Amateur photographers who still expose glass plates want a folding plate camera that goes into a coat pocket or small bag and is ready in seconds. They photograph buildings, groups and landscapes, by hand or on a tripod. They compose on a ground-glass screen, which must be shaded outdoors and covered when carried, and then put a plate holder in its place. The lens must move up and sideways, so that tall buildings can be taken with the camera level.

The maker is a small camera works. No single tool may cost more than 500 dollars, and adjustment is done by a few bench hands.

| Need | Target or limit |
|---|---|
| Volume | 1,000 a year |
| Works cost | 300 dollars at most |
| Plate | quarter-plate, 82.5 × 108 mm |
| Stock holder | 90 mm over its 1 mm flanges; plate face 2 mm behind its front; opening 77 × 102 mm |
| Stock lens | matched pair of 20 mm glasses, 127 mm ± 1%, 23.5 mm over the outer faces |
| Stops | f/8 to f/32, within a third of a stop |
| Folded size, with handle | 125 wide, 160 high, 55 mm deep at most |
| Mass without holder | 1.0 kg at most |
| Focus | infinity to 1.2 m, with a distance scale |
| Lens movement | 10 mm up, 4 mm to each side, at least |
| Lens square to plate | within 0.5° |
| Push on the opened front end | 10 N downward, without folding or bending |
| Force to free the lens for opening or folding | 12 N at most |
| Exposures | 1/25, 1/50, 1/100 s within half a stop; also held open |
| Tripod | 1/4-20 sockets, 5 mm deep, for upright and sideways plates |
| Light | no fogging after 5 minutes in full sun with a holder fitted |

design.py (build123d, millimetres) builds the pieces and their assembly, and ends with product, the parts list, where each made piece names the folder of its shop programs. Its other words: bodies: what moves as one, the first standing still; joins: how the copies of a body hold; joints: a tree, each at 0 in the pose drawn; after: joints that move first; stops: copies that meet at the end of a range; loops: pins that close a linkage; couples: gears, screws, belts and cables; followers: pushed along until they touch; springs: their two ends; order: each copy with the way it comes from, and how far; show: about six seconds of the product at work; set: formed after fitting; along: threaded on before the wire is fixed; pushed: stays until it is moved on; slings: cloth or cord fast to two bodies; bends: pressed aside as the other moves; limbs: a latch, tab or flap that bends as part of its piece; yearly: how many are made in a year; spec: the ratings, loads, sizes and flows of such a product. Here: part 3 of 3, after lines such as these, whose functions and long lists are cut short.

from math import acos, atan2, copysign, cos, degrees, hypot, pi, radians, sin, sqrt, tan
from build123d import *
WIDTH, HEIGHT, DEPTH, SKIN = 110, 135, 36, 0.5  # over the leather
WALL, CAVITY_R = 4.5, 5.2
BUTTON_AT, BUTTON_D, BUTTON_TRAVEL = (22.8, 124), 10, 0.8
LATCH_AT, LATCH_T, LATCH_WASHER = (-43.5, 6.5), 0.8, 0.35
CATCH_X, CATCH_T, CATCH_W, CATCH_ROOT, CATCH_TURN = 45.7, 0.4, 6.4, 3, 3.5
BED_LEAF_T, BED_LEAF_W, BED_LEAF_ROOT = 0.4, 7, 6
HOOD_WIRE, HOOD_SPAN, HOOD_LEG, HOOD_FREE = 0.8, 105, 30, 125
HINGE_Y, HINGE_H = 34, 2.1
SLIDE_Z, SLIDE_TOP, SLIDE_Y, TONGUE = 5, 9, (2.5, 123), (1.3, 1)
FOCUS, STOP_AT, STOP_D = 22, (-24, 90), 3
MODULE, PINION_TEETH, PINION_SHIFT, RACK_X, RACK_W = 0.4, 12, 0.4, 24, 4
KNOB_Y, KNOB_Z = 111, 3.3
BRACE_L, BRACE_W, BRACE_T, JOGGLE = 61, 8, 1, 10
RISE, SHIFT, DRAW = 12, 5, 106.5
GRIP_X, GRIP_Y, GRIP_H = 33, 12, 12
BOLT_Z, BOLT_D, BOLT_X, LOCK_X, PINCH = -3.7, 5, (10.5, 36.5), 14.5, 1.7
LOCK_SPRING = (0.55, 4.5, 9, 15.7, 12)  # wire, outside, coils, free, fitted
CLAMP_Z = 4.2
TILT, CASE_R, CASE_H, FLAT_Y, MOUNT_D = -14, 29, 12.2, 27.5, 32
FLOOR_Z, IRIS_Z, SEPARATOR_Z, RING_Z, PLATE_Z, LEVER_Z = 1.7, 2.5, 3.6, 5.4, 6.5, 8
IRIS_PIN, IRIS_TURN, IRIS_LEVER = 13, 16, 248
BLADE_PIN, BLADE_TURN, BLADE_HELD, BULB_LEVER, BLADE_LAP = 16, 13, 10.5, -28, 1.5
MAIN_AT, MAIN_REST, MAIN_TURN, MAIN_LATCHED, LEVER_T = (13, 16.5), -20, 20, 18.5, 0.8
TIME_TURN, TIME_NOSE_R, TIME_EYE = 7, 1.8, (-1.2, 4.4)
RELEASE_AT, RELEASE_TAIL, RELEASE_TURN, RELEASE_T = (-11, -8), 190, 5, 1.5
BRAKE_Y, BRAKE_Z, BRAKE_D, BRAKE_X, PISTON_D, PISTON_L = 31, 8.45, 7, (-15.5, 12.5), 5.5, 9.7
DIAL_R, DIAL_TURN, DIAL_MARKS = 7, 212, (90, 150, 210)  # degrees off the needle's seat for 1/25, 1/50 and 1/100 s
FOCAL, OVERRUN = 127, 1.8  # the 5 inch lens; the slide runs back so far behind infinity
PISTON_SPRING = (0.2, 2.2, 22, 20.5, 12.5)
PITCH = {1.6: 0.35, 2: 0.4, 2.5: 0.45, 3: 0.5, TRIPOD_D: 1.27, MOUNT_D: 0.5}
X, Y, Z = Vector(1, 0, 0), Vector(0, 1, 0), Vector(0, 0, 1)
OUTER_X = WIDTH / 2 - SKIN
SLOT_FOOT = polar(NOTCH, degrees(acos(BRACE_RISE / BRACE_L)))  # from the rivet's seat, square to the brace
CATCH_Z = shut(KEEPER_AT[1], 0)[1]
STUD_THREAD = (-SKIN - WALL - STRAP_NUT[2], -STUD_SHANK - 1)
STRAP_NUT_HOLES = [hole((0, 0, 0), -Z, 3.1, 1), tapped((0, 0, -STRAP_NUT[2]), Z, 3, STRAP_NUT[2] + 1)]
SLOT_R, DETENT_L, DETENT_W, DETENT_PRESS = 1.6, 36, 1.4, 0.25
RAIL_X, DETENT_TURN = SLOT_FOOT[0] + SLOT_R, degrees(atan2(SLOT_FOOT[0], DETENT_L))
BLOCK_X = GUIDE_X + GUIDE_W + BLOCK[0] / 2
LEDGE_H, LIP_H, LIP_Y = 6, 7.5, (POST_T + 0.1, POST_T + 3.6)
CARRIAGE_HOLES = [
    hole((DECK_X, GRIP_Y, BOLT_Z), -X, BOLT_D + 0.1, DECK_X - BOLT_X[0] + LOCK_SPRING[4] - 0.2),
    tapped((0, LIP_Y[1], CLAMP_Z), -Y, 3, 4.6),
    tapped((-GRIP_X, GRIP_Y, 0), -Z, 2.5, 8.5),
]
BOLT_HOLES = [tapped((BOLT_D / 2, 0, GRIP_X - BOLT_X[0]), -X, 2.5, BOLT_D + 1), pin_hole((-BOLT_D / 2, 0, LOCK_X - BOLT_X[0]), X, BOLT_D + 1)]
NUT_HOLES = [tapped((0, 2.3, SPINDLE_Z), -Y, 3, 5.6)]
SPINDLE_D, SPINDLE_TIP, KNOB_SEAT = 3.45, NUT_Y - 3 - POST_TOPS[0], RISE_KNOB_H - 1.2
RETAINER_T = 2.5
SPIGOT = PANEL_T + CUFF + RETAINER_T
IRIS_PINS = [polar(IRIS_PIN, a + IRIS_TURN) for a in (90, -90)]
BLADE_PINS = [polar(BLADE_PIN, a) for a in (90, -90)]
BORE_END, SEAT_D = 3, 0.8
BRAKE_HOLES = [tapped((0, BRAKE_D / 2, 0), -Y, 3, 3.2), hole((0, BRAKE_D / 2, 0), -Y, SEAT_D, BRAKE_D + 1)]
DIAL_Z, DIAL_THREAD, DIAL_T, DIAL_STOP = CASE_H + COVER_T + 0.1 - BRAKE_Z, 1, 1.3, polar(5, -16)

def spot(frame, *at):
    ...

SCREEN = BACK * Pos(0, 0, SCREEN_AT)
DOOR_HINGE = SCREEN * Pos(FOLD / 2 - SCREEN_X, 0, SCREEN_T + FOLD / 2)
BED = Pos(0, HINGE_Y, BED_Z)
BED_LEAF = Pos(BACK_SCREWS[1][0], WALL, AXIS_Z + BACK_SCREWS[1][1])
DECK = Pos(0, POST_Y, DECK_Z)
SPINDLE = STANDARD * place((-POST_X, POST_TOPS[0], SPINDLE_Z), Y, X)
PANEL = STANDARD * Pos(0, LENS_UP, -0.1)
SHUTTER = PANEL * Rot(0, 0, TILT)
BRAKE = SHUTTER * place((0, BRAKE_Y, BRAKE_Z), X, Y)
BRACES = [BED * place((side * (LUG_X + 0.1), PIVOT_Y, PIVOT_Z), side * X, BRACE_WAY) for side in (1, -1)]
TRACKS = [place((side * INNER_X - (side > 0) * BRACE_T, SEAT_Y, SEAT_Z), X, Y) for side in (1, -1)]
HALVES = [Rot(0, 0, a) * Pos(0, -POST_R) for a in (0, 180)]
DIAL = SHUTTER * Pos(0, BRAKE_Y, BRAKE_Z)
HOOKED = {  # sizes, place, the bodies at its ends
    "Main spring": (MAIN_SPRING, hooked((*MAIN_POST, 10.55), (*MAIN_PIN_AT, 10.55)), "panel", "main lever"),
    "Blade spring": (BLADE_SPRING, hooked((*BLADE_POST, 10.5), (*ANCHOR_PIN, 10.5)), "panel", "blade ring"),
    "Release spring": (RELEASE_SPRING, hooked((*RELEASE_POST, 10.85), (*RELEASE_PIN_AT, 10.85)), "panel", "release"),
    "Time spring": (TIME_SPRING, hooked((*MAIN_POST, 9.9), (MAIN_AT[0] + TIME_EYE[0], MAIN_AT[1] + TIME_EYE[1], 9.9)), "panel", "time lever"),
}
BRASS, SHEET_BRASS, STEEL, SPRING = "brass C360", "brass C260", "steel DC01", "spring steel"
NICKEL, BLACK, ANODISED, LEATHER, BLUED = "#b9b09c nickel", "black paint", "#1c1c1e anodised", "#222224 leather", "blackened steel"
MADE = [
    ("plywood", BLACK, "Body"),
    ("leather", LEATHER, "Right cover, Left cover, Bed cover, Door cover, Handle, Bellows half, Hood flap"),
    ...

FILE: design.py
STANDARD_PARTS = {
    "Bed screw": "ISO10642 M2x4", "Track screw": "ISO10642 M2x6", "Bush screw": "ISO10642 M2x6", "Floor screw": "ISO10642 M2x8", "Washer": "ISO7089 M2",
    "Button clip": "DIN6799 1.9", "Catch clip": "DIN6799 1.5", "Door rivet": "RIVET 1.5x2", "Index rivet": "RIVET 1.5x1.6", "Hinge pin": "ISO2338 2x10",
    "Stop pin": "ISO2338 3x8", "Lock pin": "ISO2338 2x8", "Leaf post": "ISO2338 2x8", "Time pin": "ISO2338 2x5", "Main pin": "ISO2338 2x4", "Release pin": "ISO2338 2x4",
}

SLOTTED = [
    ("spectacle screw M1.6 x 3.5, head 2.5, slotted, stainless", 1.6, 3.5, "Bridge screw, Rack screw, Panel screw, Cover screw, Dial screw"),
    ("slotted pan head screw ISO 1580 M2 x 4", 2, 4, "Infinity stop, Knob screw"),
    ("slotted pan head screw ISO 1580 M2 x 6", 2, 6, "Back screw"),
    ("slotted pan head screw ISO 1580 M2.5 x 3", 2.5, 3, "Bracket screw"),
]


def thread(male, d, start, end):
    return {"male": male, "d": d, "pitch": PITCH[d], "from": list(start), "to": list(end)}


def tapped_threads(holes):
    return [thread(False, h["tap"], h["at"], Vector(h["at"]) + Vector(h["along"]) * h["tap_depth"]) for h in holes if "tap" in h]


pieces = {name: {"folder": name.lower().replace(" ", "_"), "material": material, "finish": finish} for material, finish, names in MADE for name in names.split(", ")}
pieces |= {name: {"bought": size} for name, size in STANDARD_PARTS.items()}
pieces |= {name: {"bought": size, "material": "stainless steel 304", "finish": NICKEL, "threads": [thread(True, d, (0, 0, 0), (0, 0, -length))]}
           for size, d, length, names in SLOTTED for name in names.split(", ")}
pieces["Friction washer"] = {"bought": "wave spring washer 3.2 x 7, one wave, strip 0.2, free height 1.05, 35 N", "material": SPRING, "finish": BLUED}
pieces["Catch washer"] = {"bought": "wave spring washer 2.2 x 3.9, one wave, strip 0.15, free height 0.7, 20 N", "material": SPRING, "finish": BLUED}
pieces["Ground glass"] = {"bought": "ground glass 79.5 x 104.5 x 1.5", "material": "glass", "finish": "clear"}
pieces["Lens"] = {"bought": f"cemented meniscus 20 mm, one of the matched pair of a rapid rectilinear lens f {FOCAL} mm, f/8", "material": "glass", "finish": "clear"}
for name in ("Bed catch", "Bed spring", "Catch wire", "Hood spring", "Speed index", "Main lever"):
    pieces[name]["flexible"] = True
pieces["Brace rivet"]["set"] = True

for name, holes in (("Carriage", CARRIAGE_HOLES), ("Lock bolt", BOLT_HOLES), ("Rise nut", NUT_HOLES), ("Strap nut", STRAP_NUT_HOLES), ("Brake cylinder", BRAKE_HOLES)):
    pieces[name]["threads"] = tapped_threads(holes)
for name, male, d, start, end in (("Grip", True, 2.5, -5.6, -2.1), ("Shift screw", True, 3, 1.2, 4.8), ("Rise screw", True, 3, SPINDLE_TIP, -12.85), ("Speed needle", True, 3, DIAL_THREAD, DIAL_Z - 1),
                                  ("Shutter case", True, MOUNT_D, -SPIGOT, -1), ("Retaining ring", False, MOUNT_D, -RETAINER_T, 0), ("Strap stud", True, 3, *STUD_THREAD)):
    pieces[name]["threads"] = [thread(male, d, (0, 0, start), (0, 0, end))]


def copies(names):
    """'Grip-1, Slider*2' gives Grip-1, Slider-1 and Slider-2; a bare name is its first copy."""
    found = []
    for name in names.split(", "):
        name, _, count = name.partition("*")
        found += [name] if name[-2] == "-" else [f"{name}-{k + 1}" for k in range(int(count or 1))]
    return found


def joined(how, *pairs):
    return [[a, b, how] for these, those in pairs for a in copies(these) for b in copies(those)]


def put(names, way=None, travel=30, **more):
    return {"put": [names] if names[0] == "@" else copies(names), **({"from": list(way), "travel": travel} if way else {}), **more}


def group(name, *steps):
    return {"group": name, "steps": list(steps)}


def joint(name, kind, on, moves, at, axis, span=None, **more):
    return {"name": name, "type": kind, "on": on, "moves": moves, "at": list(at), "axis": list(axis), **({"range": span} if span else {}), **more}


def stop(name, at, names):
    return {"joint": name, "at": at, "between": copies(names)}


ACROSS = Vector(spot(BRAKE, 0, 0, 1)) - Vector(spot(BRAKE, 0, 0, 0))
FEED = MODULE * PINION_TEETH / 2 * pi / 180  # mm of focus for each degree of the knob
FOCUS_TURN, RISE_TURN = FOCUS / FEED, 360 * RISE / PITCH[3]
LEAF_POSTS = [spot(SHUTTER * at, 0, 0, IRIS_Z) for at in HALVES]


def leaf_loops(ring, leaf, pins, z):
    places = [spot(SHUTTER, *p, z + 0.35 * k) for k, p in enumerate(pins[::-1])]
    return [{"type": "slot", "between": [f"{leaf} {k + 1}", ring], "at": at, "axis": list(Y), "along": list(Vector(at[0] - post[0], 0, at[2] - post[2]).normalized())}
            for k, (at, post) in enumerate(zip(places, LEAF_POSTS))]


def brace_steps(k, out):
    return [group(f"brace {k}", put(f"Brace bracket-{k}"), put(f"Brace-{k}", out), put(f"Brace rivet-{k}", out), put(f"Brace track-{k}", out), put(f"Brace rivet-{k + 2}", out)),
            put(f"@brace {k}", path=[list(-1.5 * out), [0, 0, 10], [0, 60, 0], [0, 0, 60]]),
            put(f"Bracket screw-{2 * k - 1}, Bracket screw-{2 * k}", Z, 8), put(f"Track screw-{2 * k - 1}, Track screw-{2 * k}", out)]


product = {
    "name": "Folding quarter-plate camera",
    "yearly": 1000,
    "pieces": pieces,
    "bodies": {
        "frame": ["Body-1"],
        "button": copies("Button, Button clip"),
        "top catch": copies("Top catch, Catch pin, Catch clip"),
        "screen": copies("Screen frame, Ground glass, Catch bridge, Catch wire, Bridge screw*2, Door hinge, Hood flap*2, Hood spring"),
        "door": copies("Door, Door cover, Door tongue, Door rivet"),
        "bed": copies("Bed, Bed cover, Bed bush, Right guide, Left guide, Scale, Bearing block, Bed screw*8, Stop pin, Keeper, Brace bracket*2, Bracket screw*4, Brace rivet*2, Friction washer"),
        "right brace": copies("Brace-1, Brace rivet-3"),
        "left brace": copies("Brace-2, Brace rivet-4"),
        "focus knob": copies("Pinion shaft, Focus knob"),
        "slide": copies("Focus slide, Rack, Rack screw*2, Infinity stop"),
        "carriage": copies("Carriage, Grip-2, Lock spring"),
        "lock": copies("Lock bolt, Lock pin, Grip-1"),
        "shift screw": ["Shift screw-1"],
        "standard": copies("Standard, Bellows half*2"),
        "rise knob": copies("Rise screw, Rise knob, Knob screw"),
        "panel": copies("Lens panel, Rise nut, Slider*2, Panel screw*4, Speed index, Index rivet*2, Bellows frame, Retaining ring, Shutter case, Leaf post*2, Separator, Mechanism plate, Lever stud*2, "
                        "Spring post*3, Main spring, Blade spring, Release spring, Time spring, Iris felt, Shutter cover, Cover screw*3, Lens cell*2, Lens*2, Brake cylinder, Piston spring, Dial spring"),
        "iris ring": copies("Iris ring, Drive pin*2"),
        "blade ring": copies("Blade ring, Drive pin-3, Drive pin-4, Trip pin, Anchor pin, Time pin"),
        **{f"{body} {k}": [f"{name}-{k}"] for body, name in (("leaf", "Iris leaf"), ("blade", "Shutter blade")) for k in (1, 2)},
        "main lever": copies("Main lever, Main pin"),
        "time lever": ["Time lever-1"],
        "release": copies("Release lever, Release pin"),
        "piston": ["Piston-1"],
        "dial": copies("Speed needle, Speed dial, Dial screw"),
    },
    "joins": [
        *joined("glue", ("Right cover, Left cover, Light seal, Bellows half*2", "Body"), ("Bellows half*2", "Bellows frame"), ("Bellows half-1", "Bellows half-2"), ("Bed cover", "Bed"),
                ("Door cover", "Door"), ("Door hinge, Hood flap*2", "Screen frame, Door"), ("Ground glass", "Screen frame"), ("Scale", "Left guide"), ("Iris felt", "Shutter case"),
                ("Lens-1", "Lens cell-1"), ("Lens-2", "Lens cell-2")),
        *joined("press", ("Bed bush, Stop pin, Keeper", "Bed"), ("Hinge pin*2", "Parking track"), ("Focus knob", "Pinion shaft"), ("Rise knob", "Rise screw"), ("Speed dial", "Speed needle"),
                ("Lock pin", "Lock bolt"), ("Leaf post*2", "Shutter case, Separator, Mechanism plate"), ("Lever stud*2, Spring post*3", "Mechanism plate"), ("Drive pin*2", "Iris ring"),
                ("Drive pin-3, Drive pin-4, Trip pin, Anchor pin, Time pin", "Blade ring"), ("Main pin", "Main lever"), ("Release pin", "Release lever"),
                ("Lens cell-1", "Shutter cover"), ("Lens cell-2", "Shutter case")),
        *joined("solder", ("Catch pin", "Top catch"), ("Brake cylinder", "Shutter case")),
        *joined("stake", *[(f"Brace rivet-{k}", f"Brace bracket-{k}") for k in (1, 2)], *[(f"Brace rivet-{k + 2}", f"Brace-{k}") for k in (1, 2)]),
        *joined("linked", ("Strap ring-1", "Strap stud-1"), ("Strap ring-2", "Strap stud-2")),
        *joined("tie", ("Handle", "Strap ring*2")),  # looped round each ring and stitched
    ],
    "joints": [
        joint("button", "slide", "frame", "button", (OUTER_X, *BUTTON_AT), -X, [0, BUTTON_TRAVEL]),
        joint("bed", "hinge", "frame", "bed", spot(BED, 0, 0, HINGE_H), X, [0, 90], after={"pinch": PINCH, "draw": -DRAW, "detent 1": DETENT_TURN, "detent 2": DETENT_TURN, "button": BUTTON_TRAVEL},
              holds_by=["Brace track-1", "Brace rivet-3"]),
        *[joint(name, "hinge", "bed", name, at.position, X) for name, at in zip(("right brace", "left brace"), BRACES)],
        joint("focus knob", "hinge", "bed", "focus knob", spot(BED, BLOCK_X, KNOB_Y, KNOB_Z), -X, [0, FOCUS_TURN], holds_by=["Friction washer-1", "Focus knob-1"]),
        joint("focus", "slide", "bed", "slide", spot(BED, 0, KNOB_Y, SLIDE_Z), Y, [0, FOCUS]),
        # The carriage is drawn by hand from the body to the infinity stop; there its lock pin drops into the slide, which takes it along.
        joint("draw", "slide", "frame", "carriage", DECK.position, Y, [-DRAW, FOCUS], after={"pinch": PINCH}, holds_by=["Lock pin-1", "Focus slide-1"]),
        joint("pinch", "slide", "carriage", "lock", spot(DECK, GRIP_X, GRIP_Y, BOLT_Z), -X, [0, PINCH]),
        joint("shift screw", "screw", "carriage", "shift screw", spot(DECK, 0, LIP_Y[1], CLAMP_Z), Y, [0, 2520], pitch=PITCH[3], comes_out=True),
        joint("shift", "slide", "carriage", "standard", DECK.position, X, [-SHIFT, SHIFT], after={"shift screw": 180}, holds_by=["Shift screw-1", "Standard-1"]),
        joint("rise knob", "hinge", "standard", "rise knob", SPINDLE.position, -Z, [0, RISE_TURN]),
        joint("rise", "slide", "standard", "panel", PANEL.position, Z, [0, RISE]),
        joint("iris", "hinge", "panel", "iris ring", spot(SHUTTER, 0, 0, IRIS_Z), -Y, [0, IRIS_TURN], holds_by=["Iris felt-1", "Iris ring-1"]),
        joint("blades", "hinge", "panel", "blade ring", spot(SHUTTER, 0, 0, RING_Z), -Y, [0, BLADE_TURN]),
        *[joint(f"{name} {k + 1}", "hinge", "panel", f"{name} {k + 1}", at, Y) for name in ("leaf", "blade") for k, at in enumerate(LEAF_POSTS)],
        joint("release", "hinge", "panel", "release", spot(SHUTTER, *RELEASE_AT, LEVER_Z), Y, [0, RELEASE_TURN]),
        joint("set", "hinge", "panel", "main lever", spot(SHUTTER, *MAIN_AT, LEVER_Z), Y, [0, MAIN_TURN], after={"release": RELEASE_TURN}),
        joint("piston", "slide", "panel", "piston", BRAKE.position, -ACROSS, [0, 5.2]),
        joint("time", "hinge", "panel", "time lever", spot(SHUTTER, *MAIN_AT, LEVER_Z), Y, [0, TIME_TURN], after={"release": RELEASE_TURN, "set": MAIN_LATCHED, "blades": BLADE_TURN}),
        joint("speed", "screw", "panel", "dial", spot(SHUTTER, 0, BRAKE_Y, BRAKE_Z), Y, [0, DIAL_TURN], pitch=PITCH[3], holds_by=["Speed index-1", "Speed dial-1"]),
        joint("top catch", "hinge", "frame", "top catch", (*LATCH_AT, HEIGHT), Z, [-45, 179], holds_by=["Catch washer-1", "Catch clip-1"]),
        joint("screen", "slide", "frame", "screen", SCREEN.position, Z, [0, 125], after={"top catch": 90}, comes_out=True, holds_by=["Light seal-1", "Screen frame-1"]),
        joint("door", "hinge", "screen", "door", DOOR_HINGE.position, -Z, [0, 90], flexes="Door hinge-1", holds_by=["Catch wire-1", "Door tongue-1"]),
    ],
    "stops": [
        stop("bed", 0, "Brace rivet-3, Brace track-1"), stop("bed", 90, "Bed, Body"), stop("focus", 0, "Stop pin, Focus slide"), stop("focus", FOCUS, "Stop pin, Focus slide"),
        stop("draw", -DRAW, "Carriage, Body"), stop("rise", 0, "Slider-1, Standard"), stop("rise", RISE, "Slider-1, Standard"),
        stop("screen", 0, "Screen frame, Back plate"), stop("speed", DIAL_TURN, "Dial screw, Shutter cover"),
    ],
    "loops": [
        # Each brace's rivet runs along its track's spring rail; a thumb on the brace presses both forward, out of the hook.
        *[{"type": "slot", "between": [f"detent {k + 1}", name], "at": spot(BRACES[k], BRACE_L, 0, 2.6), "axis": list(X), "along": list(Vector(0, SLOT_FOOT[0], DETENT_L).normalized())}
          for k, name in enumerate(("right brace", "left brace"))],
        *leaf_loops("iris ring", "leaf", IRIS_PINS, FLOOR_Z + 0.2), *leaf_loops("blade ring", "blade", BLADE_PINS, SEPARATOR_Z + 1.2),
    ],
    "couples": [
        {"follows": "focus", "drive": "focus knob", "ratio": FEED, "between": ["Rack-1", "Pinion shaft-1"]},
        {"follows": "rise", "drive": "rise knob", "ratio": PITCH[3] / 360, "between": ["Rise nut-1", "Rise screw-1"]},
    ],
    "limbs": [
        *[{"name": f"detent {k + 1}", "of": f"Brace track-{k + 1}", "box": [[0.8, 0.3, -1], [RAIL_X + 3, DETENT_L, 2]], "at": spot(at, RAIL_X + DETENT_W / 2, DETENT_L, 0), "axis": list(X), "range": [0, DETENT_TURN], "after": {"bed": 0}}
          for k, at in enumerate(TRACKS)],
        {"name": "thrower", "of": "Bed spring-1", "box": [[BED_LEAF_ROOT, -1, -BED_LEAF_W], [WIDTH, DEPTH, BED_LEAF_W]], "at": spot(BED_LEAF, BED_LEAF_ROOT, 1, 0), "axis": list(-Z), "range": [0, 6]},
        {"name": "catch", "of": "Bed catch-1", "box": [[-1, CATCH_ROOT, -CATCH_W], [1, DEPTH, CATCH_W]], "at": [CATCH_X, WALL + CATCH_ROOT, CATCH_Z], "axis": list(Z), "range": [0, CATCH_TURN]},
    ],
    "followers": [
        {"joint": "draw", "between": ["Lock pin-1", "Focus slide-1"], "pushed": True},
        {"joint": "piston", "between": ["Piston-1", "Main lever-1"], "toward": -1},
        {"joint": "thrower", "between": ["thrower", "Focus slide-1"], "toward": -1},
        {"joint": "catch", "between": ["catch", "Button-1"], "toward": -1},
    ],
    "slings": [[f"Bellows half-{k}", "frame", "panel"] for k in (1, 2)] + [[f"Hood flap-{k}", "screen", "door"] for k in (1, 2)],
    "bends": [copies(pair) for pair in ("Catch wire, Door tongue", "Main lever, Trip pin")],
    "springs": [
        {"copy": "Lock spring-1", "from": ["carriage", spot(DECK, BOLT_X[0] - LOCK_SPRING[4], GRIP_Y, BOLT_Z)], "to": ["lock", spot(DECK, BOLT_X[0], GRIP_Y, BOLT_Z)]},
        {"copy": "Hood spring-1", "from": ["screen", spot(DOOR_HINGE, HOOD_LEG, -HOOD_SPAN / 2, 0)], "to": ["door", spot(DOOR_HINGE, HOOD_LEG, HOOD_SPAN / 2, 0)]},
        {"copy": "Piston spring-1", "from": ["panel", spot(BRAKE, 0, 0, BORE_END)], "to": ["piston", spot(BRAKE, 0, 0, BORE_END + PISTON_SPRING[4])]},
        {"copy": "Dial spring-1", "from": ["panel", spot(DIAL, 0, 0, BRAKE_D / 2)], "to": ["dial", spot(DIAL, 0, 0, DIAL_Z)]},
        *[{"copy": f"{name}-1", "from": [first, spot(at, 0, 0, 0)], "to": [second, spot(at, 0, 0, sizes[4])]} for name, (sizes, at, first, second) in HOOKED.items()],
    ],
    "order": [
        group("bed plate", put("Bed"), put("Bed bush, Stop pin, Keeper", Z)),
        group("bed", put("Focus slide"), put("Rack", -Z), put("Rack screw*2", -Z), put("Pinion shaft", -Z), put("Right guide", X), put("Left guide", -X), put("Bearing block", X),
              put("Friction washer", X), put("Focus knob", X), put("@bed plate", -Z), put("Bed screw*8", -Z), put("Bed cover", -Z),
              put("Parking track", -Y), put("Hinge pin-1", X, 11), put("Hinge pin-2", -X, 11)),
        group("body", put("Body"), put("Side bush", -X, 8), put("Bush screw*2", X), put("Button", X), put("Button clip", -Z, 6), put("Back plate", -Y), put("Washer*2, Bed catch, Bed spring", Y, 40),
              put("Back screw*4", Y, 40), put("@bed", Y, 40), put("Floor screw*4", -Z), *brace_steps(1, X), *brace_steps(2, -X)),
        group("iris ring", put("Iris ring"), put("Drive pin*2", -Y)),
        group("blade ring", put("Blade ring"), put("Drive pin-3, Drive pin-4", -Y), put("Trip pin, Anchor pin, Time pin", Y)),
        group("main lever", put("Main lever"), put("Main pin", Y)), group("release", put("Release lever"), put("Release pin", Y)),
        group("levers", put("Mechanism plate"), put("Spring post*3", Y), put("@main lever", Y), put("@release", Y), put("Time lever", Y), put("Lever stud*2", Y)),
        group("cover", put("Shutter cover"), put("Lens cell-1", Y), put("Lens-1", Y)),
        group("shutter", put("Shutter case"), put("Brake cylinder", Z), put("Lens cell-2", -Y), put("Lens-2", -Y), put("Leaf post*2", Y), put("Iris leaf-1", Y), put("Iris leaf-2", Y), put("@iris ring", Y), put("Separator", Y),
              put("Shutter blade-1", Y), put("Shutter blade-2", Y), put("@blade ring", Y), put("Piston spring", ACROSS), put("Piston", ACROSS), put("@levers", Y), put("Time spring", Y),
              put("Main spring, Blade spring, Release spring, Iris felt", Y), put("@cover", Y), put("Cover screw*3", Y), put("Speed needle", Y), put("Dial spring", Y), put("Speed dial", Y), put("Dial screw", Y)),
        group("panel", put("Lens panel"), put("Speed index", Y), put("Index rivet*2", Y)),
        group("spindle", put("Rise screw"), put("Rise nut", -Z)),
        group("carriage", put("Carriage"), put("Lock spring", X, 45), put("Lock bolt", X), put("Grip*2", Z), put("Lock pin", Z)),
        put("Standard"), put("@spindle", path=[[0, 0, -21], [0, 20, 0]]), put("Rise knob", Z), put("Knob screw", Z), put("Slider*2", Y), put("@panel", -Y), put("Panel screw*4", -Y),
        put("@carriage", -Z), put("Shift screw", Y), put("@shutter", Y), put("Bellows frame", -Y), put("Retaining ring", -Y), put("Bellows half-1", X, 50), put("Bellows half-2", -X, 50),
        put("@body", -Y, 170, aside={name: [-PINCH, 0, 0] for name in copies("Lock bolt, Lock pin, Grip-1")}), put("Infinity stop", Z, 8),
        put("Right cover", X, 105), put("Left cover", -X, 60), put("Light seal", -Y),
        group("door", put("Door"), put("Door cover", -Y), put("Door tongue", Y), put("Door rivet", -Y)),
        group("screen", put("Screen frame"), put("Ground glass", Y), put("Door hinge", -Y), put("Hood spring", X, 100), put("Hood flap*2", X, 100), put("@door", -Y), put("Catch wire", -Y), put("Catch bridge", -Y), put("Bridge screw*2", -Y)),
        put("@screen", Z, 140), put("Scale", path=[[0, 0, 2], [-30, 0, 0]]), group("top catch", put("Top catch"), put("Catch pin", -Z)), put("@top catch", Z), put("Catch washer", -Z, 4), put("Catch clip", X, 6),
        put("Strap nut*2", Y, 25), put("Strap stud*2", Z), put("Strap ring*2", in_place="opened"), put("Handle", in_place="threaded"),
    ],
    "show": [
        {"move": {"release": RELEASE_TURN}, "seconds": 0.1},
        {"move": {"set": MAIN_TURN}, "seconds": 0.3},
        {"move": {"release": 0, "set": MAIN_LATCHED}, "seconds": 0.1},
        {"move": {"door": 90, "blades": BLADE_TURN}, "seconds": 0.7},
        {"move": {"time": TIME_TURN, "blades": BLADE_HELD}, "seconds": 0.1},
        {"move": {"focus knob": FOCUS_TURN, "iris": IRIS_TURN}, "seconds": 1.2},
        {"move": {"door": 0, "release": RELEASE_TURN}, "seconds": 0.6},
        {"move": {"set": 0, "time": 0}, "seconds": 0.1},
        {"move": {"release": 0, "blades": 0}, "seconds": 0.1},
        {"move": {"focus knob": 0}, "seconds": 0.6},
        {"move": {"pinch": PINCH, "button": BUTTON_TRAVEL}, "seconds": 0.1},
        {"move": {"draw": -DRAW}, "seconds": 1},
        {"move": {"bed": 0, "detent 1": DETENT_TURN, "detent 2": DETENT_TURN}, "seconds": 0.1},
        {"move": {"bed": 90}, "seconds": 1},
        {"move": {"button": 0}, "seconds": 0.1},
    ],
    "spec": {
        "size": [WIDTH, 170, 144],
        "mates": [["Side bush-1", "1/4-20"], ["Bed bush-1", "1/4-20"]],
        "work": [{"drive": "focus knob", "by": "finger", "out": "focus", "travel": FOCUS}, {"drive": "rise knob", "by": "finger", "out": "rise", "travel": RISE}],
    },
}
